**Kick-off: robotic lawn mower**

A wholesaler to independent garden-machinery dealers needs a robotic mower for large private lawns and small parks. It works alone inside a buried boundary wire. The dealers do their own repairs, so blade, wheels and electronics must come out with hand tools. They will take 2,000 a year.

What it must do:
- Mow lawns of up to 6,000 m², passing over all of the grass every two days.
- Run seven hours on a charge, at a mean draw of no more than 55 W.
- Cut at least 320 mm wide, at any height from 30 to 55 mm in steps of 10 mm or less, set without tools.
- Climb a 40 per cent slope.
- Notice rain, and report its position to the owner. Settings are made on the machine.

Limits:
- At most 550 mm wide, 830 mm long and 370 mm high with everything opened, and 21 kg.
- One person carries it by one handle, which must hold twice the machine's weight.
- IP45, outdoors from spring to autumn.
- IEC 60335-2-107. The blade must stand still within 2 s of a stop command or a lift, even if the software has failed. The machine must react to an obstacle at 50 N or less. Its emergency stop must survive a 250 N blow from a palm.

It docks in the wholesaler's existing station, which charges 25.9 V lithium packs at 6 A. Two sprung contact plates hang under the station's roof, 192 mm apart between centres, and make contact 319 mm above the ground.

The works cost should stay under €750, assembled and tested. We are a plastics moulder with a small metal shop. This volume won't pay for press tools for flat metal parts, and assembly is by hand at two benches, so avoid adjustment and matched parts.

The designer's answer:

**What the lawn asks**

At the 21 kg limit, a 40 per cent slope pulls back with 21 × 9.81 × 0.37 = 76 N. I add 19 N for rolling in grass. The other hard cases are a blade that stops in 2 s, a 360 N pull on the handle, a 250 N palm on the stop, and water jets.

**1. Two wheels drive and steer, two follow**

Two rear wheels with their own motors steer by speed difference, and two casters carry the nose. Four driven wheels would climb better. But each gearmotor weighs 1.1 kg, so two more bring 18.4 kg to 20.6 kg before their flanges and driver boards, and they add cost.

With 280 mm wheels, each drive needs 95 N × 0.14 m / 2 = 6.7 N m. The bought 42 mm gearmotor gives 0.108 N m × 150 × 0.7 = 11 N m continuously and 15 N m at peak. At 35 rpm the mower runs 30 m/min.

The battery lies flat, 84 mm ahead of the axle on a 430 mm wheelbase, so 80 per cent of its weight presses on the driven wheels. An aluminium flange carries each gearbox on the tub. A 6803 bearing in it supports the shaft nearer the wheel.

**2. A wide cut that must stop quickly**

Two small discs could cover 320 mm, but they need two motors, two shaft seals and two height units. I choose one four-armed star, 360 mm across, directly on a 150 W motor.

Its thickness follows from the brake. At 1.5 mm, star, hub and rotor have 0.0037 kg m², and shorted windings stop them in an estimated 1.8 s. A 2 mm star would need about 2.4 s. The blade is hardened 420 stainless steel.

A polypropylene shield covers the blade from above, and its rim reaches 4 mm below the cut.

**3. Cutting height from one turn of the hand**

The height changes a few times a season, so a fourth motor and driver don't earn their cost. The motor sits in an aluminium cup that screws through a drum in the tub's floor. One turn moves it 40 mm, from 24 to 64 mm of cut. Spring leaves hold every eighth of a turn, which gives nine settings 5 mm apart. The user switches off and turns the shield by ribs on its rim.

The cup is aluminium because it also leads the motor's heat out of a sealed box.

**4. A shell that feels what it hits**

A bumper strip at the nose would miss the wheel arches. Instead the whole shell floats on three rubber buffers, together about 17 N/mm. Hall sensors see it move 2 mm, at 34 N. Four posts on the cover end the travel at 15 mm rearward and 4 mm in the other directions. At full speed the mower carries ½ × 18.4 × 0.5² = 2.3 J, and the buffers take ½ × 17,000 × 0.015² = 1.9 J.

**5. Charging through a floating shell**

The station's plates fix two contact posts on the shell, 192 mm apart, with their tops at 319 mm. A loop of wire bridges each rear buffer, and the buffer's lower stud takes the current through the cover. A disc spring keeps that joint tight on the plastic.

**6. A dry box between the wheels**

A tub and a cover, both ASA with 4 mm walls, close on a 3 mm foam gasket. Moulded pegs stop the squeeze at 2 mm, so nobody has to judge a torque. O-rings, bonded seals or foam close the screws that pass through into the box, and a membrane vent evens the pressure.

**7. Stopping without software**

A relay feeds all three motor drivers. The stop switch, a hand on the handle, both casters dropping or a broken lead opens it directly, and the drivers then short their windings. Each caster stem slides 12 mm in its bearings when the nose is lifted, and a magnet in its end leaves a Hall switch.

The stop button travels 4 mm and lands on the cover's roof. By then the switch has moved 2.8 of its 3 mm, so the palm's force bypasses it.

**8. One handle**

The handle is a 14 mm bar of 6063-T6 between screws 232 mm apart. At 360 N in the middle it sees 360 × 232 / 4 = 20.9 N m, or 78 N/mm² on 269 mm³. At first the pull presses its brackets up against the tub's ledge. Once the mower hangs nose down, the pull turns to the rear and the brackets' screws must hold it.

**9. Boards, leads and bought parts**

One kind of driver board serves all three motors, and the main board's socket sets its current limit. That means one board to build and stock. A coil board at the nose reads the boundary wire. Touchscreen, radio module, gearmotors, blade motor, battery, buffers, switches and seals are bought.

Each kind of lead on a board has its own size of plug. The blade motor's lead hangs in a loop, because the cup turns. Only one trunk and two charging wires join cover and tub, long enough for the cover to stand beside the tub.

**Making**

- Shell, top panel, tub, cover and console: moulded ASA. Cores shut off the shell's openings, slides form the tub's seats for the wheel drives, and the holes in the cover's leaning face and the console's hinge are drilled in jigs.
- Rims, drum, brackets and caster wheels: moulded PA6-GF30. Caster bearing seats are bored afterwards, in the wheels and the tub.
- Cup: die-cast A380; only the seal track, bore and holes are machined.
- Blade, caster forks, battery strap, drum ring and detent leaves: laser-cut, and bent where needed, since press tools don't pay.
- Posts, seats, stems, hub, flanges and rain pins: turned.
- Gaskets and lid pads: cut with steel-rule dies.
- Tyres: pressed natural rubber, stretched over the rims.

**Assembly and service**

1. Fill the drum with its seal, thread shoes and leaves, and screw it into the tub.
2. Screw the motor into the cup, and the cup into the drum.
3. Fit the wheel drives, casters, boards, leads and battery.
4. Build up the cover with screen, rain pins, switches, buffers and top board.
5. Plug in the trunk and charging wires, close the cover, and fit handle and wheels.
6. Fit shield, hub and blade.
7. Lower the joined shell and top panel onto the buffers, screw on the posts and pin on the lid.

The blade comes off with four screws and the shell with three posts. A wheel can't pass the shell's arch, so the shell comes off first, then one screw under the wheel's cap.

**Check against the brief**

- Area: to be tested. 0.36 m × 30 m/min sweeps about 6,400 m² a charge with a new pack; how much the paths overlap decides the rest.
- Seven hours at 55 W: the mean draw is to be tested. At 55 W the pack's 42 cells of 3.5 Ah last 25.9 V × 21 Ah / 55 W = 9.9 h when new, and 7.9 h at 80 per cent of their capacity. Cells of 2.5 Ah would give 7.06 h and leave no reserve for an ageing pack.
- Cutting width: met, 360 mm. Height: met, 24 to 64 mm in 5 mm steps, without tools.
- Slope: torque met, 6.7 of 11 N m. Grip on wet grass is to be tested.
- Rain, position and settings: provided by two rain pins, the radio and the touchscreen; function to be tested.
- Size: met, 496 × 749 × 334 mm with the screen lid open. Mass: met, 18.4 kg.
- Handle: the bar is met, at 78 N/mm² against a yield strength of about 170; brackets, their screws and the ledge are to be tested.
- IP45, outdoor use from spring to autumn and IEC 60335-2-107: to be tested.
- Blade stop: 1.8 s estimated, to be tested. After a software failure it is missed if the rear or one side is lifted away from the handle, because that relies on the tilt sensor and the controller. Before release, such a lift must open the relay directly. Still to be worked out are a switch that feels the rear or one side leave the ground, and a threshold that bumps, holes and a 40 per cent slope don't reach. The model doesn't have this yet.
- Obstacle force: 34 N estimated, to be tested with real buffers.
- Palm on the stop: to be tested. The switch has only 0.2 mm of travel in hand when the button lands, and the roof must bear the 250 N.
- Station: met, 192 mm apart and 319 mm high. The 6 A charge takes at least 3.5 h.
- Hand tools: met, but to reach the electronics the shell, sixteen screws and the handle come off.
- €750: not costed. Hand-set height, two driven wheels, one kind of driver board and laser-cut flat parts serve it.
- 2,000 a year at two benches: not shown; the assembly time must be worked out. No step above adjusts or matches parts.

Trade-offs I accept: in a full-speed bump, 0.4 J is left for braking wheels and end stops. One dropped caster doesn't stop the mower, so that holes in the lawn don't either. For a lift of one side I don't accept that: it stays open until the mower has the lift switch described under blade stop. 


design.py (build123d, millimetres) builds the pieces and their assembly, and ends with product, the parts list, where each made piece names the folder of its shop programs. Its other words: bodies: what moves as one, the first standing still; joins: how the copies of a body hold; joints: a tree, each at 0 in the pose drawn; stops: copies that meet at the end of a range; couples: gears, screws, belts and cables; followers: pushed along until they touch; rolls: how it runs on the floor; springs: their two ends; cables: drawn only; order: each copy with the way it comes from, and how far; show: about six seconds of the product at work; along: threaded on before the wire is fixed; bends: pressed aside as the other moves; yearly: how many are made in a year; spec: the ratings, loads, sizes and flows of such a product; drives: what moves each axis; tools: tool points with their payload; unit: two parts of one bought reducer or screw. Part 1 of 4:

FILE: design.py
"""Robotic lawn mower: two driven rear wheels, two casters, a star blade and a floating shell."""

import functools
import math

from build123d import *

# x is to the right, y forward, z up; the origin lies on the lawn under the middle of the rear axle.

SIDES = (-1, 1)
PILOT_42, CLEAR_42, BOSS_42 = 3.3, 4.6, 8.4  # holes and boss for a 4.2 thread-forming screw
PILOT_29, CLEAR_29, BOSS_29 = 2.3, 3.2, 6.2  # the same for a 2.9 screw
BOSS_DRAFT, BORE_DRAFT = 0.6, 0.55
CORD, CORD_PLAY, GLAND_W, GLAND_H = 1.5, 0.5, 1.85, 1.2  # the small O-rings round screws that pass the cover, squeezed 20%
SEAL_T, MAGNET_PLAY = 1, 0.3  # bonded seals under screw heads; room for the glue round a magnet
FLAT_SEAL_T, FLAT_SEAL_GAP = 1, 0.8  # rubber rings under the switches and the gland, free and squeezed

# Drive wheels
WHEEL_R, TYRE_W, WHEEL_X = 140, 54, 209
AXLE_Z = WHEEL_R
RIM_R, RIM_WALL, RIM_FACE, RIM_BACK = 128, 4, 21, -26
TYRE_LIP_R, POCKETS, POCKET_DEPTH = 113, 20, 6.5
POCKET = [(-16, 29, 0), (-15, 2, 8), (7, 2, 13), (18, 29, 0)]  # round the tread, across it, corner radius
WHEEL_TURNS = (0, -6)
SPOKES, SPOKE_FROM, SPOKE_TO, SPOKE_W, SPOKE_H = 12, 29, 109, 12, 4.5
RIM_LUG_R, RIM_LUG_L, TYRE_SEAT = 2, 16, 125.2  # the tyre is stretched over the rim and keyed by lugs
HUB_HEX, HUB_FROM, HUB_TO, HUB_SEAT, HUB_WELL = 14, -23, 5, 9, 14
HUB_CAP_R = 23

# Shell. Its deck is swept about an axis far below the lawn, so that it falls toward the nose.
SHELL_WALL, SKIRT_Z, SHELL_DRAFT = 3, 50, 2.5
DECK_Y, DECK_Z, DECK_R, DECK_HALF, SHOULDER = -10, 281, 2150, 166, 19
SHELL_PLAN = [(181, -129, 22), (181, -40, 30), (210, 10, 30), (218, 372, 4), (241, 372, 15), (239, 475, 60), (150, 566, 90)]  # at the skirt
NOSE_Y, NOSE_R, NOSE_Z, NOSE_SLOPE = 100, 350, 240, 27  # the cone that chamfers the nose
SILL_PLAN, SILL_Z = [(245, 150), (238, 385)], 72
FENDER_Y, FENDER_Z, FENDER_R, FENDER_OUT, FENDER_IN, FENDER_FALL, FENDER_BANK = -4, 111, 186, 248, 179, 4, 55
FENDER_REAR, FENDER_EDGE = -111, 255
ARCH_Y, ARCH_Z, ARCH_R, ARCH_FOOT = 8, 125, 144, 172
SHELL_EDGE_Z = 271  # lower edge above the console
DECK_WINDOWS, WINDOW_CORNER = [(52, 240, 264), (305, 180, 170)], 8  # middle y, width, length; corner radius
PANEL_SCREWS = [(s * x, y) for x, y in ((132, -58), (134, 150), (134, 300), (60, 402)) for s in SIDES]
SHELL_SPRUE_Y, SHELL_SPRUE_D = 202, 6  # the sprue is drilled out

# Top panel and what stands on it
PANEL_Z, PANEL_HALF, PANEL_SLOPE, PANEL_GAP = 294, 164, 44, 0.4
PANEL_REAR, PANEL_REAR_SLOPE, PANEL_REAR_CORNER = -109, 42, 90
PANEL_FRONT, PANEL_FRONT_SLOPE, PANEL_PROW = (118, 370), 52, 8
POSTS = [(-96, -30), (96, -30), (0, 274)]
SEAT_Z, SEAT_R, DISH_R, SEAT_H = 289, 21, 31, 2
SEAT_SPIGOT, SEAT_HOLE, DRAIN = 9, 9.2, (3, 6)  # a slot under each seat's rear rim drains its dish
POST_HEX, POST_HEX_H, POST_D, POST_H, POST_TAP = 18, 9, 17.6, 27, 14.5
BALL_HEX, BALL_HEX_H, BALL_D, BALL_Z, BALL_NECK = 16, 5, 15, 12, 11
MOUNT_D, MOUNT_H, MOUNT_STUD, MOUNT_PLATE, MOUNT_HEX, MOUNT_WASHER_T, DISC_SPRING_H = 20, 30, 18, 2, 21, 1.6, 0.8
JAW_T, JAW_PLAY = 2.4, 0.2  # the walls that hold a buffer's hexagons
# DIN 46234 ring terminals: hole, ring, thickness, from the stud to the barrel, the barrel's diameter and length
TERMINAL_M4, TERMINAL_M6, TERMINAL_M10 = (4.3, 8, 0.8, 7, 3.2, 5), (6.5, 11, 0.8, 11, 3.9, 5), (10.5, 18, 0.8, 12, 3.9, 5)
FLOAT, BUMP = 4, 15  # travel of the shell sideways and forward, and to the rear
SHELL_MAGNETS, MAGNET_Z, MAGNET_D, MAGNET_H = [(s * 62, 5) for s in SIDES], 256, 15, 5
STOP_Y, COLLAR_R, COLLAR_IN, COLLAR_Z, GUARD_Z, GUARD_ARC, COLLAR_LIP_R, COLLAR_LIP_T = 103, 59, 45, 299, 308, 76, 63, 1.5
COLLAR_FOOT, COLLAR_KEY = 292.5, 4
STOP_DISC_R, STOP_DISC_Z, BUTTON_R, BUTTON_Z, BUTTON_FLANGE_Z, STOP_TRAVEL = 43, 290, 20.5, 302, 282, 4
GUIDE_R, GUIDE_TOP, GUIDE_WALL, GUIDE_PLAY = 17.8, 294.5, 3, 0.2  # the tube on the cover that guides the button
SPRING_D, SPRING_WIRE, SPRING_COILS, SPRING_FREE = 27, 1.6, 7, 55
SWITCH_D, SWITCH_HEAD, SWITCH_H, SWITCH_L, SWITCH_TRAVEL, SWITCH_GAP = 16, 19, 5.5, 26, 3, 1.2
COLLAR_SCREW_R, COLLAR_SCREW_ANGLES, DISC_LEG = 33, (0, 120, 240), 9.4

# Chassis
WALL, DRAFT = 4, 1.5
FLOOR_Z, RIM_Z, COVER_FOOT, COVER_Z, GASKET_T = 100, 178, 180, 264, 3
TUB_HALF, TUB_REAR, TUB_FRONT = 150, -112, 480
RECESS_HALF, RECESS_Y = 86, -72  # room for the hand ahead of the handle
BRIM_HALF, BRIM_REAR, BRIM_FRONT, BRIM_CORNER = 176, -141, 498, 52
HAUNCH_R, HAUNCH_FRONT = 143, -52
BLOCK_HALF, BLOCK_LEAN, BLOCK_Z, BLOCK_FRONT = 123, 20, 269, -54
EAVE_Z, FRONT_EAVE_Z, ROOF_Z, ROOF_Y, ROOF_FALL = 196, 189, 252, 210, 11  # 6 mm under the bumped shell's nose
COVER_SCREWS = [(s * x, y) for x, y in ((55, -128), (152, -124), (164, 44), (164, 110), (164, 330), (158, 462), (55, 486)) for s in SIDES]  # clear of the shield
GASKET_PEG, GASKET_BOSS = 7, 10.2  # each boss of the cover stops on a peg and squeezes the gasket round it
ROOF_RIBS = [(STOP_Y - 18, 238), (STOP_Y + 18, 238), (176, 238), (310, 219)]  # y, lower edge
APRON_EDGE = [(0, 172), (60, 172), (97, 143), (105, 143), (105, 162), (167, 162), (167, 143), (180, 143)]  # x, z
BRACKET_IN, BRACKET_OUT, BRACKET_REAR, BRACKET_FOOT, BRACKET_TOP = 106, 166, -150, 103, 161
BRACKET_SCREW, BRACKET_WALL = (128, -124), 3
BAR_D, BAR_HALF, BAR_Y, BAR_Z, BAR_SCREW_X, BAR_HOLE = 14, 124, -130, 141, 116, 4.5
GLAND_AT, GLAND_L, GLAND_THREAD, ELECTRODE_LEAD = (-74, -92), 22, 15, 3.5  # the lead from the handle to its touch sensor

# Console, on the leaning face of the cover: x across, v up the face, n out of it
FACE = Plane((0, BRIM_REAR, COVER_FOOT), x_dir=(1, 0, 0), z_dir=(0, -math.cos(math.radians(BLOCK_LEAN)), math.sin(math.radians(BLOCK_LEAN))))
CONSOLE_PLAN = [(84, 2.5, 5), (99.5, 66, 30), (100, 83, 3)]  # its foot ends above the cover's seam
CONSOLE_BACK, CONSOLE_N, CONSOLE_WALL, CONSOLE_GASKET_T = 1.4, 32, 3, 2
SCREEN_W, SCREEN_H, SCREEN_V = 100, 58, 45
BEZEL_SEAM, SEAM_W, SEAM_DEPTH = [(59, 5.5, 1), (59, 20.5, 1), (85.5, 20.5, 1), (96.5, 66.5, 27), (97, 80, 2)], 0.6, 0.4
CONSOLE_SCREWS = [(s * x, v) for x, v in ((74, 14), (84, 70)) for s in SIDES]
RIBBON_V, RIBBON_D, DISPLAY_BACK, DISPLAY_FRONT, DISPLAY_RIM, SCREEN_GASKET_T = 62, 20, 21, 28, 4, 1.5
DISPLAY_SCREWS = [(s * 60, SCREEN_V + t * 26) for s in SIDES for t in SIDES]
HINGE_V, HINGE_N, KNUCKLE_R, LUG_X, LUG_W = 85, 38.5, 3.5, 95, 4.2
PIN_D, PIN_L, PIN_PLAY, KNUCKLE_GAP = 3, 10, 0.2, 0.6
LID_PLAN = [(83, -79, 4), (101, -8, 15), (101, 3.7, 2)]  # from the hinge
LID_INNER, LID_T, LID_OPEN, LID_LIP_T = -4.5, 3, 206, 3
LID_MARKS, MARK_D, MARK_DEPTH = [(0, -7), *[(s * x, y) for x, y in ((54, -70), (79, -57), (90, -12)) for s in SIDES]], 11, 0.2  # left by the ejector pins
PAD_W, PAD_H, PAD_T, PAD_X, PAD_V = 21, 10, 1, 71, 14
CATCH_X, CATCH_V, CATCH_D = 77, 50, 20
RAIN_PINS, RAIN_D, RAIN_L, RAIN_NOSE, RAIN_BASE, RAIN_SINK = [(111, 66), (111, 49)], 13, 53, 6, 8, 14.5
POWER_BUTTON, POWER_HEAD, POWER_TRAVEL = (108, 81), 8, 1.5

# Cutting unit, drawn at the middle of its range
BLADE_Y, CUT_LOW, CUT_HIGH, CUT = 220, 24, 64, 44
BLADE_R, BLADE_T, BLADE_DISH, BLADE_BEND_R, BLADE_SLOPE, BLADE_KNEE = 180, 1.5, 9, 3, 20, 75
BLADE_ROOT_W, BLADE_TIP_W, BLADE_BEVEL, BLADE_EDGE_FROM, BLADE_PILOT, BLADE_PCD, BLADE_HOLE = 60, 32, 25, 114, 22, 38, 5.5
CUP_RISE, CUP_R, CUP_IN, CUP_DRAFT, CUP_H, CUP_FLOOR, CUP_FLANGE_R = 36, 48, 44, 0.9, 117, 3.5, 55
BAND_D, BAND_TO, CUP_SEAL_D, CUP_SEAL_W, SPINDLE_SEAL_D, SPINDLE_SEAL_W, CUP_FOOT = 95, 53, 110, 6, 24, 7, -6
LEAD, STARTS, THREAD_R, THREAD_FROM, THREAD_TO, THREAD_HALF, DETENT_FLAT, DETENTS = 40, 6, 51, 57, 109, 45.5, 49.2, 8
THREAD_ROOT_W, THREAD_CREST_W, THREAD_PLAY = 4, 1.6, 0.3
DRUM_R, DRUM_TOP, DRUM_FLANGE_R, DRUM_SEAL_R, DRUM_SCREW_R = 51.5, 172, 77, 72.25, 66
SHOE_ANGLES, LEAF_ANGLES = (90, 210, 270, 330), (22.5, 157.5)
DRUM_SCREW_ANGLES = (*LEAF_ANGLES, 90, 240, 300)
SHOE_H, SHOE_BACK, SHOE_W, LEAF_L, LEAF_T, RING_T = 16, 54.5, 20, 60, 0.8, 2
SHIELD_R, SHIELD_WALL, SHIELD_PILOT, SHIELD_BELOW, GRIPS, GRIP_H = 188.5, 3, 30, 4, 24, 2.5  # its rim reaches SHIELD_BELOW under the cut
SHIELD_SCREW_R, SHIELD_SCREW_ANGLES, SHIELD_TAP = 37, (0, 105, 180, 270), 8.5  # uneven, so that the scale fits one way only
MOTOR_D, MOTOR_L, MOTOR_PCD, MOTOR_SPIGOT, MOTOR_SHAFT, MOTOR_SEAT, MOTOR_SHOULDER = 63, 78, 46, 22, 12, 10, 27
HUB_D, HUB_FLANGE, HUB_NECK, KEY_W, KEY_L, KEYWAY_TO = 52, 8, 24, 3, 10, 6.4

# Wheel drives
GEARBOX_X, GEARBOX_D, GEARBOX_L, GEARBOX_PCD, GEARBOX_RATIO, WHEEL_MOTOR_L, SHAFT_D = 158, 42, 62, 35, 150, 66, 17
PAD_X_OUT, PAD_BORE, FLANGE_D, FLANGE_PCD, FLANGE_L, FLANGE_T, FLANGE_SEAT, FLANGE_NOSE = 165, 44, 65, 56, 16, 5, 26, 46
SEAL_W, B6803_W, GEARBOX_SPIGOT, FLANGE_HOLE, O_RING_GROOVE = 6, 5, 2, 4.5, (2, 2.65, 20.4)  # the groove: from, width, radius

# Casters
CASTER_X, CASTER_Y, TRAIL, CASTER_R, CASTER_W = 120, 455, 25, 42, 44
FORK_T, FORK_BEND_R, FORK_GAP, FORK_TOP, FORK_L, FORK_HOLE = 4, 4, 52, 96, 34, 8.4
FORK_LEG = [(-FORK_L / 2, -17, 10), (-TRAIL - 19, CASTER_R - FORK_TOP - 12, 9), (-TRAIL + 8, CASTER_R - FORK_TOP - 12, 12), (FORK_L / 2, -22, 12)]  # y, z from the crown
TOWER_R, TOWER_TOP, B608_D, B608_OD, B608_W = 14, 130, 8, 22, 7
B608_SEAT, B608_CORE = 21.93, 21.2  # a seat in plastic as bored, and as moulded
DROP, STEM_PLAY, LIFT_MAGNET, LIFT_MAGNET_Z = 12, 0.04, 6, 151  # a caster falls so far when the mower is lifted

# Battery and boards
BATTERY, BATTERY_Y, BATTERY_Z = (138, 120, 72), 84, 108
STRAP_T, STRAP_W, STRAP_HOLE, STRAP_FOOT_Z, STRAP_SCREW_X, STRAP_GAP, BATTERY_PAD_T = 2, 30, 5.2, 132, 82, 2.8, 4
BOARD_T, BOARD_Z, BOARD_MARGIN, COIL_BOARD_Z, TOP_BOARD_Z = 1.6, 116, 5, 155, 240
MAIN_BOARD, DRIVER_BOARD, HANDLE_BOARD, TOP_BOARD = (190, 100), (50, 90), (44, 30), (164, 76)
COIL_BOARD, COIL_BOARD_HELD = (256, 36), (180, 36)  # its ends reach out over the casters' stems
MAIN_AT, DRIVERS_AT, HANDLE_AT, COIL_AT, TOP_AT = (-20, 365), [(-117, 84), (117, 84), (117, 335)], (-60, -46), (0, 450), (0, 10)
VENT_AT = (-80, 148)
CLIPS = [(4, (-138, 300)), (4, (-138, 180)), (7, (-110, 240)), (7, (90, 235)), (7, (124, 208))]  # the lead's diameter and place
CLIP_T, CLIP_REACH = 1.2, 8  # band; from the lead to the screw
BUMP_OFFSET = 6  # each bump sensor lies this far inboard of its magnet and ahead of it, where the field slopes
RADIO, RADIO_AT, RADIO_SCREW_X = (60, 44, 12), (62, 148), 37
# Each kind of lead has its own size of plug: Mini-Fit Jr by its columns of two pins, JST XH by its pins.
MINI_FIT = {"Charger plug": 2, "Power plug": 4, "Motor plug": 6, "Feed plug": 7}
JST_XH = {"Electrode plug": 2, "Handle plug": 3, "Stop plug": 4, "Screen plug": 5, "Signal plug": 6, "Radio plug": 7, "Trunk plug": 14}
MINI_FIT_PITCH, JST_XH_PITCH = 4.2, 2.5
# Where the plugs stand on each board: kind, x, y, turn.
MAIN_SOCKETS = {"battery": ("Power plug", -22, -35, 0), "charger": ("Charger plug", -76, -35, 0), "left": ("Feed plug", -86, 12, 90),
                "right": ("Feed plug", 86, -17, 90), "blade": ("Feed plug", 86, 19, 90), "trunk": ("Trunk plug", 45, -43, 0),
                "coils": ("Signal plug", -48, 43, 0), "handle": ("Handle plug", -72, 43, 0)}
DRIVER_SOCKETS = {"feed": ("Feed plug", 0, 36, 0), "motor": ("Motor plug", 0, -35, 0)}
COIL_SOCKETS = {"main": ("Signal plug", -20, -11, 0)}
HANDLE_SOCKETS = {"main": ("Handle plug", 0, 10, 0), "bar": ("Electrode plug", 0, -10, 0)}
TOP_SOCKETS = {"trunk": ("Trunk plug", 45, -30, 0), "radio": ("Radio plug", 20, -12, 0), "stop": ("Stop plug", -20, -30, 0),
               "screen": ("Screen plug", -22, 30, 0), "panel": ("Signal plug", 30, 30, 0)}


def both_sides(half):
    """The corners of a whole outline, anticlockwise, from those of its right half."""
    return [*half, *[(-x, y, r) for x, y, r in reversed(half)]]


def outline(corners, inset=0):
    """A face inside anticlockwise corners (x, y, radius), drawn in all round by inset."""
    points, ends = [Vector(c[0], c[1]) for c in corners], []
    for k, corner in enumerate(corners):
        come, go = (points[k] - points[k - 1]).normalized(), (points[(k + 1) % len(points)] - points[k]).normalized()
        turn = math.atan2(come.cross(go).Z, come.dot(go))
        left = Vector(-come.Y - go.Y, come.X + go.X).normalized()
        tip = points[k] + left * (inset / math.cos(turn / 2))
        radius = max(corner[2] - math.copysign(1, turn) * inset, 0.5) if len(corner) > 2 and corner[2] else 0
        reach = radius * abs(math.tan(turn / 2))
        ends.append((tip - come * reach, tip + left * math.copysign(radius / math.cos(turn / 2) - radius, turn), tip + go * reach, radius))
    edges = []
    for k, (start, middle, end, radius) in enumerate(ends):
        edges.append(Edge.make_line(ends[k - 1][2], start))
        if radius:
            edges.append(Edge.make_three_point_arc(start, middle, end))
    return Face(Wire(edges))


def drafted(corners, z0, z1, draft, inset=0):
    """A solid on an outline at z0 that narrows by the draft on its way up or down to z1."""
    with BuildPart() as solid:
        extrude(Pos(0, 0, z0) * outline(corners, inset), abs(z1 - z0), dir=(0, 0, z1 - z0), taper=draft)
    return solid.part


def turned(profile, inset=0, arc=360):
    """A solid of revolution about z from its corners (r, z, radius)."""
    with BuildPart() as solid:
        revolve(Plane.XZ * outline(profile, inset), Axis.Z, arc)
    return solid.part


def peg(d, z0, z1, draft=BOSS_DRAFT, at=(0, 0)):
    """A boss or core pin, d across at z0, that narrows by the draft toward z1."""
    tip = d / 2 - abs(z1 - z0) * math.tan(math.radians(draft))
    return Pos(*at) * turned([(0, z0), (d / 2, z0), (tip, z1), (0, z1)])


def boss(d, tip, root, at=(0, 0)):
    """A boss, d across at its tip, that widens toward its root."""
    return peg(d, tip, root, -BOSS_DRAFT, at)


def rib(start, end, thick, root, tip):
    """A drafted rib between two places, so thick at its root."""
    start, end = Vector(*start), Vector(*end)
    side = (end - start).normalized().cross(Vector(0, 0, thick / 2))
    return drafted([(p.X, p.Y) for p in (start + side, end + side, end - side, start - side)], root, tip, BORE_DRAFT)


def oblong(width, length, radius, at=(0, 0)):
    return [(at[0] + sx * width / 2, at[1] + sy * length / 2, radius) for sx, sy in ((1, -1), (1, 1), (-1, 1), (-1, -1))]


def polar(radius, angle, at=(0, 0)):
    return at[0] + radius * math.cos(math.radians(angle)), at[1] + radius * math.sin(math.radians(angle))


def facet(point, heading, slope, inset=0):
    """A plane through a point that falls by the slope toward the heading (degrees from +x)."""
    normal = Vector(*polar(math.sin(math.radians(slope)), heading), math.cos(math.radians(slope)))
    return Plane(Vector(point) - normal * inset, z_dir=normal)


def seam(solid, *planes):
    """The edges that lie in all of these planes."""
    return [e for e in solid.edges() if all(abs(p.to_local_coords(e @ t).Z) < 1e-3 for p in planes for t in (0, 0.5, 1))]


def board_holes(size, at=(0, 0)):
    """At the corners, and halfway along a long board."""
    return [(at[0] + k * (size[0] / 2 - BOARD_MARGIN), at[1] + s * (size[1] / 2 - BOARD_MARGIN)) for k in ((-1, 0, 1) if size[0] > 120 else SIDES) for s in SIDES]


# ---------------------------------------------------------------- shell and top panel
DECK_AXIS = Axis((0, DECK_Y, DECK_Z - DECK_R), (1, 0, 0))


def deck_z(y):
    return DECK_Z - DECK_R + math.sqrt(DECK_R**2 - (y - DECK_Y) ** 2)


def faired(section, slopes=True):
    """The same section with its arcs and slopes as splines, so that what is swept from them blends cleanly."""
    def spline(edge):
        if edge.geom_type == GeomType.CIRCLE:
            weight = math.cos(edge.length / edge.radius / 2)
            return Edge.make_bezier(edge @ 0, edge.arc_center + (edge @ 0.5 - edge.arc_center) / weight, edge @ 1, weights=[1, weight, 1])
        return Edge.make_bezier(edge @ 0, edge @ 0.5, edge @ 1) if slopes and sum(abs(v) > 0.01 for v in edge % 0) > 1 else edge

    return Face(Wire([spline(edge) for edge in section.outer_wire().order_edges()]))


def swept(half, inset=0):
    """A section (x, height over the deck, radius), swept from nose to tail along the deck's arc."""
    section = Plane.XZ.offset(-DECK_Y) * Pos(0, DECK_Z) * faired(outline(both_sides(half), inset))
    with BuildPart() as solid:
        revolve(section.rotate(DECK_AXIS, -20), DECK_AXIS, 27)
    return solid.part


@functools.cache
def shell_body(inset):
    """The body between the wheel arches, with its shoulders and the two front corner posts."""
    foot, fall, drop = SKIRT_Z - 5 - inset, math.tan(math.radians(NOSE_SLOPE)), inset / math.cos(math.radians(NOSE_SLOPE))
    with BuildPart() as top:
        add(swept([(300, -300, 0), (300, (DECK_HALF - 300) * math.tan(math.radians(SHOULDER)), 0), (DECK_HALF, 0, 25)], inset))
        add(Pos(0, NOSE_Y) * Rot(0, 0, -90) * turned([(0, 0), (NOSE_R + (NOSE_Z - drop) / fall, 0), (NOSE_R - (100 + drop) / fall, NOSE_Z + 100),
                (0, NOSE_Z + 100)]), mode=Mode.INTERSECT)
        fillet([e for e in top.edges().filter_by(GeomType.BSPLINE) if e.center().Y > NOSE_Y + 200 and abs(e.center().X) < 299], 20 - inset)
    with BuildPart() as body:
        loft([Pos(0, 0, z) * faired(outline(both_sides(SHELL_PLAN), inset + (z - SKIRT_Z) * math.tan(math.radians(SHELL_DRAFT))), slopes=False)
              for z in (foot, DECK_Z + 5)], ruled=True)
        add(top.part, mode=Mode.INTERSECT)
        slopes = [(f.normal_at().Z, set(f.edges())) for f in body.faces()]
        walls, tops = (set().union(*(edges for z, edges in slopes if low < z <= low + 0.5)) for low in (0, 0.501))
        fillet(list(walls & tops), 6.5 - inset)
    return body.part


@functools.cache
def fender(inset):
    """The right wheel arch: a section turned about the arch's middle, and run on straight to the skirt in front."""
    foot, side = SKIRT_Z - 4 - inset, facet((FENDER_OUT, 0, SKIRT_Z), 0, 89, inset)
    section = [(130, -inset), (260, -inset), (260, FENDER_R - (260 - FENDER_IN) * math.tan(math.radians(FENDER_FALL))), (FENDER_IN, FENDER_R, 10),
               (130, FENDER_R - (FENDER_IN - 130) * math.tan(math.radians(FENDER_BANK)))]
    start = Pos(0, FENDER_Y, FENDER_Z) * Rot(10, 0, 0) * outline(section, inset)
    with BuildPart() as arch:
        revolve(start, Axis((0, FENDER_Y, FENDER_Z), (1, 0, 0)), 135)
        extrude(start, 110, dir=Vector(0, 0, -1).rotate(Axis.X, 10))
        split(bisect_by=side, keep=Keep.BOTTOM)
        fillet([e for e in seam(arch.part, side) if min(math.dist((p.Y, p.Z), (FENDER_Y, FENDER_Z)) for p in (e @ 0, e @ 1)) > FENDER_R - 20], 9 - inset)
        extrude(Plane.YZ.offset(150 + inset) * outline([(-150, foot - 1), (60, foot - 1), (60, 225), (-150, 225)]), 110, dir=(1, 0, 0))
        for plane in (side, facet((0, FENDER_REAR, FENDER_EDGE), 270, 88, inset), Plane((0, 0, foot), z_dir=(0, 0, -1))):
            split(bisect_by=plane, keep=Keep.BOTTOM)
    return arch.part


@functools.cache
def shell_skin(inset):
    """All that lies inside the shell's outer face, less the inset."""
    with BuildPart() as sill:
        (x, y), end = SILL_PLAN
        section = [(160, SKIRT_Z - 3 - 2 * inset), (x, SKIRT_Z - 3 - 2 * inset), (x - 1.2, SILL_Z, 5), (160, SILL_Z)]
        extrude(Plane.XZ.offset(-y) * outline(section, inset), math.dist((x, y), end), dir=(end[0] - x, end[1] - y, 0))
    with BuildPart() as skin:
        add(shell_body(inset))
        add([fender(inset), fender(inset).mirror(Plane.YZ), sill.part, sill.part.mirror(Plane.YZ)])
    return skin.part


def deck_pad(y):
    """Height of the flat pad on which a boss of the panel stands."""
    return round(deck_z(y)) - 5


def shell_openings(reach=300):
    """What is cut away for the wheels and for the tail."""
    front = polar(ARCH_R, 12, (ARCH_Y, ARCH_Z))
    rear = (ARCH_Y - math.sqrt(ARCH_R**2 - (FENDER_EDGE - ARCH_Z) ** 2), FENDER_EDGE)
    with BuildPart() as openings:
        with BuildSketch(Plane.YZ.offset(FENDER_OUT - 14)):
            with BuildLine():
                ThreePointArc(front, (ARCH_Y, ARCH_Z + ARCH_R), rear)
                Polyline(rear, (rear[0], SKIRT_Z - 2), (ARCH_FOOT, SKIRT_Z - 2), front)
            make_face()
        mirror(extrude(amount=reach - FENDER_OUT + 14), Plane.YZ)
        tail = [(reach, 0, 0), (reach, FENDER_EDGE, 0), (173, FENDER_EDGE, 10), (150, SHELL_EDGE_Z, 40)]
        extrude(Plane.XZ.offset(45) * outline(both_sides(tail)), 130, dir=(0, -1, 0))
    return openings.part


@functools.cache
def make_shell():
    with BuildPart() as pads:
        add([peg(15, deck_pad(y) - SHELL_WALL, deck_z(y) + 2, -8, (x, y)) for x, y in PANEL_SCREWS])
        add(swept([(300, -100, 0), (300, -SHELL_WALL / 2, 0)]), mode=Mode.INTERSECT)
    with BuildPart() as shell:
        add(shell_skin(0))
        add(shell_skin(SHELL_WALL), mode=Mode.SUBTRACT)
        split(bisect_by=Plane.XY.offset(SKIRT_Z), keep=Keep.TOP)
        add(shell_openings(), mode=Mode.SUBTRACT)
        extrude([Pos(0, 0, 200) * outline(oblong(width, length, WINDOW_CORNER, (0, y))) for y, width, length in DECK_WINDOWS], 100, dir=(0, 0, 1), mode=Mode.SUBTRACT)
        add(pads.part)
        add([peg(10, deck_pad(y), deck_z(y) + 4, -8, (x, y)) for x, y in PANEL_SCREWS], mode=Mode.SUBTRACT)
        add([peg(CLEAR_42, 200, PANEL_Z, 0, at) for at in PANEL_SCREWS] + [peg(SHELL_SPRUE_D, 200, PANEL_Z, 0, (0, SHELL_SPRUE_Y))], mode=Mode.SUBTRACT)
    return shell.part


@functools.cache
def panel_skin(inset):
    """The top panel as a full body: a flat crown, sloping flanks and a blunt prow."""
    run = 1 / math.tan(math.radians(PANEL_SLOPE))
    crown = Plane.XY.offset(PANEL_Z - inset)
    rear = facet((0, PANEL_REAR, deck_z(PANEL_REAR)), 270, PANEL_REAR_SLOPE, inset)
    prow = [facet((s * PANEL_FRONT[0], PANEL_FRONT[1], PANEL_Z), 90 - s * PANEL_PROW, PANEL_FRONT_SLOPE, inset) for s in SIDES]
    with BuildPart() as skin:
        add(swept([(PANEL_HALF + 90 * run, -90, 0), (PANEL_HALF - 90 * run, 90, 0)], inset))
        for plane in (crown, rear, *prow):
            split(bisect_by=plane, keep=Keep.BOTTOM)
        split(bisect_by=Plane.XY.offset(215 - inset), keep=Keep.TOP)
        slanted = lambda plane: [e for e in seam(skin.part, plane) if e.bounding_box().size.Z > 30]
        fillet(seam(skin.part, *prow), 400 - inset)
        fillet(slanted(rear), PANEL_REAR_CORNER - inset)
        fillet([e for plane in prow for e in slanted(plane) if abs(e.center().X) > 100], 20 - inset)
        fillet(seam(skin.part, crown), 14 - inset)
    return skin.part


def dish(inset, at):
    """The hollow round a post."""
    return Pos(*at) * turned([(0, SEAT_Z - inset), (SEAT_R + 2 + inset / 4, SEAT_Z - inset, 3 + inset), (DISH_R + inset / 4, PANEL_Z - inset, 12 - inset),
                              (DISH_R + 6, PANEL_Z - inset), (DISH_R + 6, PANEL_Z + 2), (0, PANEL_Z + 2)])


def jaws(at, root, tip):
    """Four sides of a hexagon that keep a buffer's plate from turning; the terminal leaves by the open front."""
    inner, outer = ((MOUNT_HEX / 2 + JAW_PLAY + t) / math.cos(math.radians(30)) for t in (0, JAW_T))
    corners = [(150, 0), (210, 1), (270, 1), (330, 1), (30, 0)]
    plan = [(*polar(outer, a, at), r) for a, r in corners] + [(*polar(inner, a, at), r) for a, r in reversed(corners)]
    return drafted(plan, root, tip, BORE_DRAFT)


MOUNT_TOP, TERMINAL_T = SEAT_Z - SHELL_WALL, TERMINAL_M6[2]
MOUNT_Z = [MOUNT_TOP - MOUNT_WASHER_T - MOUNT_H - t for t in (TERMINAL_T, TERMINAL_T, 0)]  # the rear mounts stand between two ring terminals


@functools.cache
def make_top_panel():
    with BuildPart() as room:
        add(panel_skin(SHELL_WALL))
        add([dish(SHELL_WALL, at) for at in POSTS], mode=Mode.SUBTRACT)
    with BuildPart() as bosses:
        add([boss(BOSS_42, deck_pad(y), PANEL_Z, (x, y)) for x, y in PANEL_SCREWS])
        add([boss(MAGNET_D + 3.5, MAGNET_Z, PANEL_Z, at) for at in SHELL_MAGNETS])
        add(panel_skin(SHELL_WALL / 2), mode=Mode.INTERSECT)
    with BuildPart() as pilots:
        add([peg(PILOT_42, deck_pad(y), PANEL_Z, BORE_DRAFT, (x, y)) for x, y in PANEL_SCREWS])
        add(panel_skin(SHELL_WALL), mode=Mode.INTERSECT)
    with BuildPart() as panel:
        add(panel_skin(0))
        add([dish(0, at) for at in POSTS], mode=Mode.SUBTRACT)
        add(room.part, mode=Mode.SUBTRACT)
        add(swept([(300, -120, 0), (300, PANEL_GAP, 0)]), mode=Mode.SUBTRACT)
        add([bosses.part] + [jaws(at, MOUNT_TOP, z + MOUNT_H - MOUNT_PLATE) for at, z in zip(POSTS, MOUNT_Z)])
        add(pilots.part, mode=Mode.SUBTRACT)
        for at in SHELL_MAGNETS:
            add([peg(MAGNET_D + MAGNET_PLAY, MAGNET_Z, MAGNET_Z + MAGNET_H, BORE_DRAFT, at),
                 peg(MAGNET_D - 0.6, MAGNET_Z + MAGNET_H, PANEL_Z - SHELL_WALL, at=at)], mode=Mode.SUBTRACT)
        add([peg(SEAT_HOLE, MOUNT_TOP, PANEL_Z, 0, at) for at in POSTS], mode=Mode.SUBTRACT)
        add([peg(SEAT_SPIGOT + 2 * GLAND_W, SEAT_Z - GLAND_H, SEAT_Z, 0, at) for at in POSTS[:2]], mode=Mode.SUBTRACT)
        with BuildSketch(Plane.XY.offset(MOUNT_TOP)):
            with Locations(*[(x, y - SEAT_R + 1) for x, y in POSTS]):
                RectangleRounded(*DRAIN, 1)
            with Locations((0, STOP_Y)):
                Circle(COLLAR_R + 0.5)
            with Locations((0, STOP_Y + COLLAR_R)):
                Rectangle(COLLAR_KEY + 0.4, COLLAR_KEY + 0.6)
        extrude(amount=PANEL_Z - MOUNT_TOP, mode=Mode.SUBTRACT)
    return panel.part


SEAT_RIM = [(SEAT_R, 0), (SEAT_R, 2.4), (SEAT_R - 0.6, 3), (15, 3), (14, SEAT_H)]
POST_THREAD = [(0, 0), (3, 0), (3, POST_TAP), (2.5, POST_TAP), (2.5, POST_TAP + 1.6), (0, POST_TAP + 2.5)]  # M6 for the buffer's stud


def make_post_seat():
    """A washer with a raised rim; its spigot passes the panel, so that the post is tightened on metal."""
    with BuildPart() as seat:
        add(turned([(3.3, -SHELL_WALL), (SEAT_SPIGOT / 2, -SHELL_WALL), (SEAT_SPIGOT / 2, 0), *SEAT_RIM, (3.3, SEAT_H)]))
    return seat.part


def make_charging_post():
    with BuildPart() as post:
        with BuildSketch():
            RegularPolygon(POST_HEX / 2, 6, major_radius=False)
        extrude(amount=POST_HEX_H)
        add(turned([(0, POST_HEX_H), (POST_D / 2, POST_HEX_H), (POST_D / 2, POST_H - 0.8), (POST_D / 2 - 0.8, POST_H), (1.5, POST_H), (0, POST_H - 1.5)]))
        add(turned(POST_THREAD), mode=Mode.SUBTRACT)
    return post.part


def make_ball_post():
    with BuildPart() as post:
        with BuildSketch():
            RegularPolygon(BALL_HEX / 2, 6, major_radius=False)
        extrude(amount=BALL_HEX_H)
        with Locations((0, 0, BALL_HEX_H)):
            Cylinder(BALL_NECK / 2, BALL_Z - BALL_HEX_H, align=(Align.CENTER, Align.CENTER, Align.MIN))
        with Locations((0, 0, BALL_Z)):
            Sphere(BALL_D / 2)
        add(turned(POST_THREAD), mode=Mode.SUBTRACT)
    return post.part


# ---------------------------------------------------------------- chassis
BRIM_PLAN = both_sides([(BRIM_HALF, BRIM_REAR, 5), (BRIM_HALF, BRIM_FRONT, BRIM_CORNER)])
CASTERS = [(s * CASTER_X, CASTER_Y) for s in SIDES]
FLOOR_TOP, LEDGE_Z = FLOOR_Z + WALL, RIM_Z - WALL
CLIP_SCREWS = [(x + d / 2 + CLIP_REACH, y) for d, (x, y) in CLIPS]
FLOOR_BOARD_HOLES = board_holes(MAIN_BOARD, MAIN_AT) + [h for at in DRIVERS_AT for h in board_holes(DRIVER_BOARD, at)] + board_holes(HANDLE_BOARD, HANDLE_AT)
COIL_BOARD_HOLES, COIL_CORE_TOP = board_holes(COIL_BOARD_HELD, COIL_AT), COIL_BOARD_Z - 15
STRAP_SCREWS = [(s * STRAP_SCREW_X, BATTERY_Y) for s in SIDES]
DRUM_SCREWS = [polar(DRUM_SCREW_R, a, (0, BLADE_Y)) for a in DRUM_SCREW_ANGLES]
BRACKET_SCREWS = [(s * BRACKET_SCREW[0], BRACKET_SCREW[1]) for s in SIDES]
FLANGE_HOLES = [polar(FLANGE_PCD / 2, a) for a in range(45, 360, 90)]
GEARBOX_HOLES = [polar(GEARBOX_PCD / 2, a) for a in range(0, 360, 90)]


def axle(side, x=0):
    """A place on the rear axle whose z points outward and whose x points to the rear on the left, forward on the right."""
    return Location(Plane((side * x, 0, AXLE_Z), x_dir=(0, side, 0), z_dir=(side, 0, 0)))


@functools.cache
def tub_skin(inset):
    with BuildPart() as skin:
        plan = [(RECESS_HALF, RECESS_Y, 10), (RECESS_HALF + 10, TUB_REAR, 10), (TUB_HALF, TUB_REAR, 14), (TUB_HALF, TUB_FRONT, 30)]
        add(drafted(both_sides(plan), RIM_Z, FLOOR_Z + inset, DRAFT, inset))
        fillet(skin.edges().group_by(Axis.Z)[0], 6 - inset)
    return skin.part


@functools.cache
def make_tub(bored=True):
    with BuildPart() as pad:  # seat of a wheel drive, along the axle
        add([peg(PAD_BORE + 7, PAD_X_OUT, TUB_HALF - 4, -1)] + [boss(10, PAD_X_OUT, TUB_HALF - 4, at) for at in FLANGE_HOLES])
    with BuildPart() as apron:  # carries the curve of the cover down behind the tub
        add(rib((-BRIM_HALF + 5, BRIM_REAR + 2), (BRIM_HALF - 5, BRIM_REAR + 2), WALL, LEDGE_Z, min(z for _, z in APRON_EDGE)))
        edge = [(180, 130), *reversed(APRON_EDGE[1:])]
        extrude(Plane.XZ.offset(130) * outline(both_sides([(x, z, 0) for x, z in edge])), 20, dir=(0, -1, 0), mode=Mode.SUBTRACT)
    with BuildPart() as tub:
        add([tub_skin(0), drafted(BRIM_PLAN, RIM_Z, LEDGE_Z, DRAFT), apron.part] + [axle(s) * pad.part for s in SIDES])
        add(tub_skin(WALL), mode=Mode.SUBTRACT)
        add([peg(GASKET_PEG, RIM_Z, COVER_FOOT, 3, at) for at in COVER_SCREWS + BRACKET_SCREWS])  # stop the gasket's squeeze
        add([boss(BOSS_29, BOARD_Z, FLOOR_TOP, at) for at in FLOOR_BOARD_HOLES] + [boss(BOSS_42, STRAP_FOOT_Z, FLOOR_TOP, at) for at in STRAP_SCREWS])
        add([boss(2 * TOWER_R, TOWER_TOP, FLOOR_TOP, at) for at in CASTERS] + [boss(BOSS_42, BOARD_Z, FLOOR_TOP, at) for at in CLIP_SCREWS])
        add(Pos(0, BLADE_Y) * turned([(DRUM_FLANGE_R + 0.5, FLOOR_TOP), (DRUM_FLANGE_R + 2.9, FLOOR_TOP), (DRUM_FLANGE_R + 2.7, FLOOR_TOP + 3),
                                      (DRUM_FLANGE_R + 0.8, FLOOR_TOP + 3)]))
        add([boss(9, COIL_BOARD_Z, FLOOR_TOP, at) for at in COIL_BOARD_HOLES])
        add([rib((x, BATTERY_Y - 50), (x, BATTERY_Y + 50), 2.4, FLOOR_TOP, BATTERY_Z) for x in (-50, 0, 50)])
        add([rib((s * 36, y), (s * 62, y), 2.4, FLOOR_TOP, BATTERY_Z + 12) for s in SIDES for y in (BATTERY_Y + t * (BATTERY[1] / 2 + 1.4) for t in SIDES)])
        end = BATTERY[0] / 2 + 1.7
        add([rib((s * end, BATTERY_Y - 25), (s * end, BATTERY_Y + 25), 2.4, FLOOR_TOP, STRAP_FOOT_Z - 4) for s in SIDES])
        add([rib((s * end, BATTERY_Y), (s * STRAP_SCREW_X, BATTERY_Y), 2.4, FLOOR_TOP, STRAP_FOOT_Z - 6) for s in SIDES])
        add([rib((-TUB_HALF + 4, y), (TUB_HALF - 4, y), 2.4, FLOOR_TOP, FLOOR_TOP + 7) for y in (-26, 310, 365, 420)])
        add([rib((s * (CASTER_X + a), CASTER_Y + b), (s * (CASTER_X + c), CASTER_Y + d), 2.4, FLOOR_TOP, TOWER_TOP - 8) for s in SIDES
             for a, b, c, d in ((12, 0, 26.5, 0), (0, 12, 0, 21.5), (0, -12, 0, -33))])
        holes = [peg(CLEAR_42, LEDGE_Z, COVER_FOOT, 0, at) for at in COVER_SCREWS + BRACKET_SCREWS]
        holes += [peg(CLEAR_42, FLOOR_Z, FLOOR_TOP, 0, at) for at in DRUM_SCREWS] + [peg(2 * CUP_R + 1.6, FLOOR_Z, FLOOR_TOP, 0, (0, BLADE_Y))]
        holes += [peg(PILOT_29, BOARD_Z, FLOOR_TOP, BORE_DRAFT, at) for at in FLOOR_BOARD_HOLES] + [peg(PILOT_42, STRAP_FOOT_Z, FLOOR_TOP, BORE_DRAFT, at)
                for at in STRAP_SCREWS]
        holes += [peg(PILOT_42, BOARD_Z, FLOOR_TOP, BORE_DRAFT, at) for at in CLIP_SCREWS] + [peg(12.2, LEDGE_Z, RIM_Z, BORE_DRAFT, GLAND_AT)]
        holes += [peg(d, *ends, BORE_DRAFT, at) for at in COIL_BOARD_HOLES for d, ends in ((PILOT_29, (COIL_BOARD_Z, COIL_CORE_TOP + 3)), (5.4, (FLOOR_Z, COIL_CORE_TOP)))]
        mark = BLADE_Y - SHIELD_R - GRIP_H
        holes += [drafted([(0, mark), (-4, mark - 16), (4, mark - 16)], FLOOR_Z, FLOOR_Z + 0.6, 5)]  # points at the shield's scale
        core, low, high = B608_CORE / 2, FLOOR_Z + 1 + B608_W, TOWER_TOP - B608_W
        holes += [Pos(*at) * turned([(0, FLOOR_Z), (core + 1, FLOOR_Z), (core + 0.1, FLOOR_Z + 1.4), (core, low), (core - 0.8, low), (core - 0.6, high),
                                     (core, high), (core + 0.1, TOWER_TOP - 0.7), (core + 0.8, TOWER_TOP), (0, TOWER_TOP)]) for at in CASTERS]
        holes += [peg(B608_SEAT, *ends, 0, at) for at in CASTERS for ends in ((FLOOR_Z, low), (high, TOWER_TOP)) if bored]
        for s in SIDES:
            holes += [axle(s) * turned([(0, TUB_HALF - 8), (PAD_BORE / 2 - 0.18, TUB_HALF - 8), (PAD_BORE / 2 + 0.04, PAD_X_OUT - 0.8),
                                        (PAD_BORE / 2 + 0.5, PAD_X_OUT), (0, PAD_X_OUT)])]
            holes += [axle(s) * peg(PILOT_42, PAD_X_OUT, TUB_HALF - 1, BORE_DRAFT, at) for at in FLANGE_HOLES]
        add(holes, mode=Mode.SUBTRACT)
    return tub.part


def make_gasket():
    """Closed-cell foam; the cover squeezes it by a third."""
    with BuildPart() as gasket:
        with BuildSketch():
            add(outline(BRIM_PLAN, 0.5))
            add(outline(both_sides([(TUB_HALF + 2, TUB_REAR - 1, 14), (TUB_HALF + 2, TUB_FRONT - 1, 42)])), mode=Mode.SUBTRACT)
            with Locations(*COVER_SCREWS, *BRACKET_SCREWS):
                Circle(GASKET_PEG / 2 + 0.2, mode=Mode.SUBTRACT)
        extrude(amount=GASKET_T)
    return gasket.part


def limit_posts():
    """They stand in the corners of the deck's rear window, whose edge meets them at the end of the shell's travel."""
    y, width, length = DECK_WINDOWS[0]
    x, reach = width / 2 - WINDOW_CORNER - FLOAT, length / 2 - WINDOW_CORNER
    return [(s * x, at) for at in (y - reach + FLOAT, y + reach - BUMP) for s in SIDES]


@functools.cache
def cover_skin(inset):
    """A hipped roof between two haunches that follow the tyres, and a leaning face for the console."""
    foot, top = COVER_FOOT - 1 - inset, COVER_Z - inset
    walls = drafted(BRIM_PLAN, foot, top, DRAFT, inset + (foot - COVER_FOOT) * math.tan(math.radians(DRAFT)))
    with BuildPart() as haunch:
        add(axle(1) * peg(2 * (HAUNCH_R - inset), -200, 200, 0))
        add(walls, mode=Mode.INTERSECT)
        split(bisect_by=facet((0, HAUNCH_FRONT, COVER_Z), 90, 70, inset), keep=Keep.BOTTOM)
        for s in SIDES:
            split(bisect_by=facet((s * 150, 0, COVER_Z), 90 - s * 90, 35, inset), keep=Keep.BOTTOM)
    with BuildPart() as roof:
        add(walls)
        hips = [facet((s * BRIM_HALF, 0, EAVE_Z), 90 - s * 90, 53, inset) for s in SIDES]
        hips += [facet((s * 165, 480, FRONT_EAVE_Z), 90 - s * 24, NOSE_SLOPE, inset) for s in SIDES]
        hips += [facet((0, ROOF_Y, ROOF_Z), 90, ROOF_FALL, inset), facet((0, BRIM_FRONT, FRONT_EAVE_Z), 90, 30, inset), facet((0, -66, COVER_Z), 270, 70, inset)]
        for plane in [*hips, Plane.XY.offset(ROOF_Z - inset)]:
            split(bisect_by=plane, keep=Keep.BOTTOM)
    with BuildPart() as block:
        add(drafted(oblong(2 * BLOCK_HALF + 3, 110, 0, (0, BLOCK_FRONT - 55)), foot, BLOCK_Z - inset, 1, inset))
        split(bisect_by=FACE.offset(-inset), keep=Keep.BOTTOM)
        fillet([e for e in seam(block.part, FACE.offset(-inset)) if e.center().Z > foot + 1], 4.6 - inset)
    with BuildPart() as skin:
        add([roof.part, haunch.part, block.part, peg(40 - 2 * inset, MOUNT_Z[2] - inset, 225, -10, POSTS[2])])
        add([boss(2 * (WINDOW_CORNER - inset) - 0.3, round(deck_z(y)) + 3 - inset, 240, (x, y)) for x, y in limit_posts()])
    return skin.part


def on_face(x, v, n=0):
    return FACE.location * Pos(x, v, n)


FACE_HOLES = [(*at, 4.5) for at in CONSOLE_SCREWS + RAIN_PINS] + [(*POWER_BUTTON, 12.2), (0, RIBBON_V, RIBBON_D)]  # x, v, drill
COLLAR_SCREWS = [polar(COLLAR_SCREW_R, a, (0, STOP_Y)) for a in COLLAR_SCREW_ANGLES]
COVER_SEALS = [*[(4, at, ROOF_Z) for at in COLLAR_SCREWS], *[(6, at, z) for at, z in zip(POSTS, MOUNT_Z)]]  # screw, place, height of the face that presses
CEILING = ROOF_Z - WALL
RADIO_SCREWS = [(RADIO_AT[0] + s * RADIO_SCREW_X, RADIO_AT[1]) for s in SIDES]
CEILING_SCREWS = board_holes(TOP_BOARD, TOP_AT) + RADIO_SCREWS


def guide_r(z):
    """The outside of the stop button's guide."""
    return GUIDE_R - (z - ROOF_Z) * math.tan(math.radians(BORE_DRAFT))


@functools.cache
def make_cover(drilled=True):
    with BuildPart() as bosses:
        add([boss(GASKET_BOSS, COVER_FOOT, 240, at) for at in COVER_SCREWS + BRACKET_SCREWS])
        add([rib((-150, y), (150, y), 2.4, ROOF_Z, edge) for y, edge in ROOF_RIBS])
        add([boss(BOSS_29, TOP_BOARD_Z, ROOF_Z, at) for at in CEILING_SCREWS])
        add(cover_skin(WALL / 2), mode=Mode.INTERSECT)
    with BuildPart() as pilots:
        add([peg(PILOT_42, COVER_FOOT, 240, BORE_DRAFT, at) for at in COVER_SCREWS + BRACKET_SCREWS])
        add(cover_skin(WALL - 0.8), mode=Mode.INTERSECT)
    with BuildPart() as cover:
        add(cover_skin(0))
        add(cover_skin(WALL), mode=Mode.SUBTRACT)
        split(bisect_by=Plane.XY.offset(COVER_FOOT), keep=Keep.TOP)
        bore, mouth = GUIDE_R - GUIDE_WALL, 2 * GUIDE_R - GUIDE_WALL - guide_r(GUIDE_TOP)
        guide = [(bore, ROOF_Z), (GUIDE_R, ROOF_Z), (guide_r(GUIDE_TOP - 0.6), GUIDE_TOP - 0.6), (guide_r(GUIDE_TOP) - 0.6, GUIDE_TOP), (mouth, GUIDE_TOP)]
        add([bosses.part, Pos(0, STOP_Y) * turned(guide)])
        add([peg(MOUNT_D, ROOF_Z, z - TERMINAL_T, 10, at) for at, z in zip(POSTS[:2], MOUNT_Z)])
        add([jaws(at, root, z + MOUNT_PLATE) for at, root, z in zip(POSTS, (ROOF_Z, ROOF_Z, MOUNT_Z[2]), MOUNT_Z)])
        holes = [*pilots.solids()] + [peg(PILOT_29, TOP_BOARD_Z, CEILING + 0.8, BORE_DRAFT, at) for at in CEILING_SCREWS]
        holes += [peg(d, CEILING - 1, ROOF_Z + 3, 0, at) for at, d in [*((at, 6.6) for at in POSTS), *((at, CLEAR_42) for at in COLLAR_SCREWS), (VENT_AT, 12.2),
                                                                       ((0, STOP_Y), SWITCH_D + 0.2)]]
        holes += [peg(d + 2 * GLAND_W, z - GLAND_H, z, 0, at) for d, at, z in COVER_SEALS]
        holes += [on_face(x, v) * peg(d, 1, -WALL - 0.5, 0) for x, v, d in FACE_HOLES if drilled]
        add(holes, mode=Mode.SUBTRACT)
    return cover.part


@functools.cache
def bracket_skin(inset):
    side = [(TUB_REAR - 0.5, BRACKET_FOOT - 10, 0), (TUB_REAR - 1.5, LEDGE_Z, 0), (-135.5, LEDGE_Z, 0), (-136, BRACKET_TOP, 0), (-142, BRACKET_TOP, 3.5),
            (BRACKET_REAR + 1, 150, 3.5), (BRACKET_REAR, BRACKET_FOOT - 10, 0)]
    with BuildPart() as skin:
        extrude(Plane.YZ * outline(side, inset), 200, dir=(1, 0, 0))
        split(bisect_by=facet((BRACKET_OUT, 0, BRACKET_FOOT), 0, 89.2, inset), keep=Keep.BOTTOM)
        split(bisect_by=facet((BRACKET_IN, 0, BRACKET_FOOT), 180, 89.2, inset), keep=Keep.BOTTOM)
    return skin.part


@functools.cache
def make_handle_bracket_right():
    """Open below; it hangs under the tub's ledge and takes one end of the handle."""
    with BuildPart() as bracket:
        add(bracket_skin(0))
        add(bracket_skin(BRACKET_WALL), mode=Mode.SUBTRACT)
        split(bisect_by=Plane.XY.offset(BRACKET_FOOT), keep=Keep.TOP)
        add(boss(BOSS_42, BAR_Z + BAR_D / 2, LEDGE_Z - 1, (BAR_SCREW_X, BAR_Y)))
        notch = [(BAR_Y + 8.2, BRACKET_FOOT - 1, 0), (BAR_Y + 7.1, BAR_Z + BAR_D / 2, 6.9), (BAR_Y - 7.1, BAR_Z + BAR_D / 2, 6.9),
                 (BAR_Y - 8.2, BRACKET_FOOT - 1, 0)]
        extrude(Plane.YZ.offset(BRACKET_IN - 1) * outline(notch), 6, dir=(1, 0, 0), mode=Mode.SUBTRACT)
        add([peg(CLEAR_42, LEDGE_Z - 4, LEDGE_Z, 0, at) for at in (BRACKET_SCREW, COVER_SCREWS[3])], mode=Mode.SUBTRACT)
        add(peg(PILOT_42, BAR_Z + BAR_D / 2, LEDGE_Z - BRACKET_WALL, BORE_DRAFT, (BAR_SCREW_X, BAR_Y)), mode=Mode.SUBTRACT)
    return bracket.part


def make_handle_bracket_left():
    with BuildPart() as bracket:
        add(mirror(make_handle_bracket_right(), Plane.YZ, mode=Mode.PRIVATE))
    return bracket.part

def make_handle():
    with BuildPart() as bar:
        with BuildSketch(Plane.YZ):
            Circle(BAR_D / 2)
        extrude(amount=BAR_HALF, both=True)
        with Locations(*[(s * BAR_SCREW_X, 0, 0) for s in SIDES]):
            Hole(BAR_HOLE / 2)
    return bar.part


STRAP_HALF, STRAP_TOP, STRAP_TOE = BATTERY[0] / 2 + 0.5, BATTERY_Z + BATTERY[2] + STRAP_GAP - STRAP_FOOT_Z, STRAP_SCREW_X + 8


def make_battery_strap():
    half, top, toe, r = STRAP_HALF, STRAP_TOP, STRAP_TOE, STRAP_T
    outer = [(toe, 0, 0), (toe, r, 0), (half + r, r, r), (half + r, top + r, 2 * r)]
    inner = [(half, top, r), (half, 0, 2 * r)]
    with BuildPart() as strap:
        extrude(Plane.XZ * outline(both_sides(outer) + [(-x, z, c) for x, z, c in reversed(inner)] + inner), STRAP_W / 2, both=True)
        with Locations(*[(s * STRAP_SCREW_X, 0, 0) for s in SIDES]):
            Hole(STRAP_HOLE / 2)
    return strap.part


def make_battery_pad():
    with BuildPart() as pad:
        extrude(outline(oblong(BATTERY[0] - 14, STRAP_W - 2, 3)), BATTERY_PAD_T)
    return pad.part


def board(size, held=None):
    with BuildPart() as plate:
        extrude(outline(oblong(*size, 3)), BOARD_T)
        with Locations(*board_holes(held or size)):
            Hole(CLEAR_29 / 2)
    return plate.part


def make_main_board():
    return board(MAIN_BOARD)


def make_driver_board():
    return board(DRIVER_BOARD)


def make_coil_board():
    return board(COIL_BOARD, COIL_BOARD_HELD)


def make_handle_board():
    return board(HANDLE_BOARD)


def make_top_board():
    return board(TOP_BOARD)


# ---------------------------------------------------------------- console, lid and stop button
@functools.cache
def console_skin(inset):
    with BuildPart() as skin:
        add(drafted(both_sides(CONSOLE_PLAN), CONSOLE_BACK - inset, CONSOLE_N - inset, 1, inset))
        if inset < 1:
            fillet(skin.edges().group_by(Axis.Z)[-1], 1.5 - inset)
    return skin.part


def opened(v, n):
    """Where a place on the lid lies over the console when the lid is open."""
    return tuple(Vector(v, n).rotate(Axis.Z, -LID_OPEN) + Vector(HINGE_V, HINGE_N))[:2]


HORN_FOOT, HORN_KNEE, HORN_TIP = (CONSOLE_PLAN[-1][1] + 0.2, CONSOLE_BACK), (CONSOLE_PLAN[-1][1] + 0.7, 24), opened(-11, LID_INNER + LID_T)


def lug_slab(section):
    """A section (v, n) in the drafted width of the right lug."""
    with BuildPart() as slab:
        extrude(Plane.YZ.offset(LUG_X) * section, LUG_W, both=True)
        add(drafted(oblong(LUG_W + 0.7, 60, 0, (LUG_X, HINGE_V)), 0, HINGE_N + 5, BORE_DRAFT), mode=Mode.INTERSECT)
    return slab.part


def hinge_lug():
    """The right lug, with a horn on which the open lid rests; the bumped shell passes under it."""
    with BuildSketch() as side:
        add(outline([(HINGE_V - 3.8, CONSOLE_BACK), HORN_FOOT, HORN_KNEE, HORN_TIP, opened(-3.2, LID_INNER + LID_T), (HINGE_V - KNUCKLE_R, HINGE_N)]))
        with Locations((HINGE_V, HINGE_N)):
            Circle(KNUCKLE_R)
    return lug_slab(side.face())


@functools.cache
def make_console(drilled=True):
    inside = CONSOLE_N - CONSOLE_WALL
    with BuildPart() as console:
        add(console_skin(0))
        add(console_skin(CONSOLE_WALL), mode=Mode.SUBTRACT)
        add([boss(BOSS_42, 0, inside, at) for at in CONSOLE_SCREWS] + [hinge_lug(), hinge_lug().mirror(Plane.YZ)])  # the bosses stop the gasket's squeeze
        r = (CATCH_D + MAGNET_PLAY) / 2
        add(Pos(CATCH_X, CATCH_V) * turned([(r + 0.1, inside - 1.5), (r + 1.4, inside - 1.5), (r + 1.5, inside), (r, inside)]))  # places the magnet
        add([boss(BOSS_29, DISPLAY_BACK, inside, at) for at in DISPLAY_SCREWS])
        add([peg(PILOT_42, 0, inside, BORE_DRAFT, at) for at in CONSOLE_SCREWS] + [peg(PILOT_29, DISPLAY_BACK, inside + 0.5, BORE_DRAFT, at)
                for at in DISPLAY_SCREWS], mode=Mode.SUBTRACT)
        extrude(Pos(0, SCREEN_V, inside) * outline(oblong(SCREEN_W + 0.4, SCREEN_H + 0.4, 0.5)), CONSOLE_WALL, mode=Mode.SUBTRACT)
        with BuildSketch(Plane.XY.offset(CONSOLE_N)):  # the seam round the face, and a ring that marks the catch behind it
            add(outline(both_sides(BEZEL_SEAM)))
            add(outline(both_sides(BEZEL_SEAM), SEAM_W), mode=Mode.SUBTRACT)
            with Locations((CATCH_X, CATCH_V)):
                Circle(12.6)
                Circle(11.6, mode=Mode.SUBTRACT)
        extrude(amount=-SEAM_DEPTH, mode=Mode.SUBTRACT)
        if drilled:
            add(Pos(0, HINGE_V, HINGE_N) * Rot(0, 90, 0) * peg(PIN_D, -LUG_X - LUG_W, LUG_X + LUG_W, 0), mode=Mode.SUBTRACT)
    return console.part


def make_console_gasket():
    """Closed-cell foam, squeezed by the console."""
    with BuildPart() as gasket:
        with BuildSketch():
            add(outline(both_sides(CONSOLE_PLAN)))
            add(outline(oblong(120, 64, 6, (0, SCREEN_V))), mode=Mode.SUBTRACT)
            with Locations(*CONSOLE_SCREWS):
                Circle(BOSS_42 / 2 + 0.4, mode=Mode.SUBTRACT)
        extrude(amount=CONSOLE_GASKET_T)
    return gasket.part


def make_screen_gasket():
    """Closed-cell foam round the glass; the screen's frame squeezes it by a third."""
    with BuildPart() as gasket:
        with BuildSketch():
            add(outline(oblong(SCREEN_W + 2 * DISPLAY_RIM, SCREEN_H + 2 * DISPLAY_RIM, 1)))
            add(outline(oblong(SCREEN_W + 0.6, SCREEN_H + 0.6, 0.5)), mode=Mode.SUBTRACT)
        extrude(amount=SCREEN_GASKET_T)
    return gasket.part


@functools.cache
def make_lid(drilled=True):
    """Built shut, about its hinge: the inner face looks down."""
    edge, tip, inner = -KNUCKLE_R - 0.8, LID_PLAN[0][1], LUG_X - LUG_W / 2 - KNUCKLE_GAP
    with BuildPart() as knuckle:
        extrude(Plane.YZ.offset(inner) * outline([(3.6, LID_INNER + 1), (KNUCKLE_R, KNUCKLE_R, 3.4), (-KNUCKLE_R, KNUCKLE_R, 3.4), (-3.6, LID_INNER + 1)]), LUG_W,
                dir=(-1, 0, 0))
        add(drafted(oblong(LUG_W, 20, 0, (inner - LUG_W / 2, 0)), LID_INNER, KNUCKLE_R + 1, BORE_DRAFT), mode=Mode.INTERSECT)
    with BuildPart() as lip:  # runs from knuckle to knuckle
        back = KNUCKLE_R - 0.1
        section = [(back - LID_LIP_T, LID_INNER + 1), (back, LID_INNER + 1), (back - 0.15, 2, 1.3), (back - LID_LIP_T + 0.15, 2, 1.3)]
        extrude(Plane.YZ * outline(section), inner - LUG_W / 2, both=True)
    with BuildPart() as lid:
        add(drafted(both_sides(LID_PLAN), LID_INNER, LID_INNER + LID_T, 2))
        extrude([Pos(s * (inner + 10), edge + 5, LID_INNER) * outline(oblong(20, 10, 0)) for s in SIDES], LID_T, mode=Mode.SUBTRACT)
        add(drafted(oblong(14, 9, 3, (0, tip + 1)), LID_INNER, LID_INNER + LID_T, 2))  # finger tab
        add([knuckle.part, knuckle.part.mirror(Plane.YZ), lip.part])
        add([peg(MARK_D, LID_INNER, LID_INNER + MARK_DEPTH, 0, at) for at in LID_MARKS], mode=Mode.SUBTRACT)
        add(peg(CATCH_D + MAGNET_PLAY, LID_INNER, LID_INNER + 1.4, 0, (CATCH_X, CATCH_V - HINGE_V)), mode=Mode.SUBTRACT)
        if drilled:
            r = (PIN_D + PIN_PLAY) / 2
            add([Rot(0, s * 90, 0) * turned([(0, LUG_X - PIN_L - 0.6 * r), (r, LUG_X - PIN_L), (r, LUG_X), (0, LUG_X)]) for s in SIDES], mode=Mode.SUBTRACT)
    return lid.part


def make_lid_pad():
    with BuildPart() as pad:
        extrude(outline(oblong(PAD_W, PAD_H, 0.8)), PAD_T)
    return pad.part


RAIN_TIP_R, RAIN_NOSE_AT = 4.1, RAIN_D / 2 - RAIN_NOSE
RAIN_SHOULDER = RAIN_L - math.sqrt(RAIN_NOSE**2 - (RAIN_TIP_R - RAIN_NOSE_AT) ** 2)
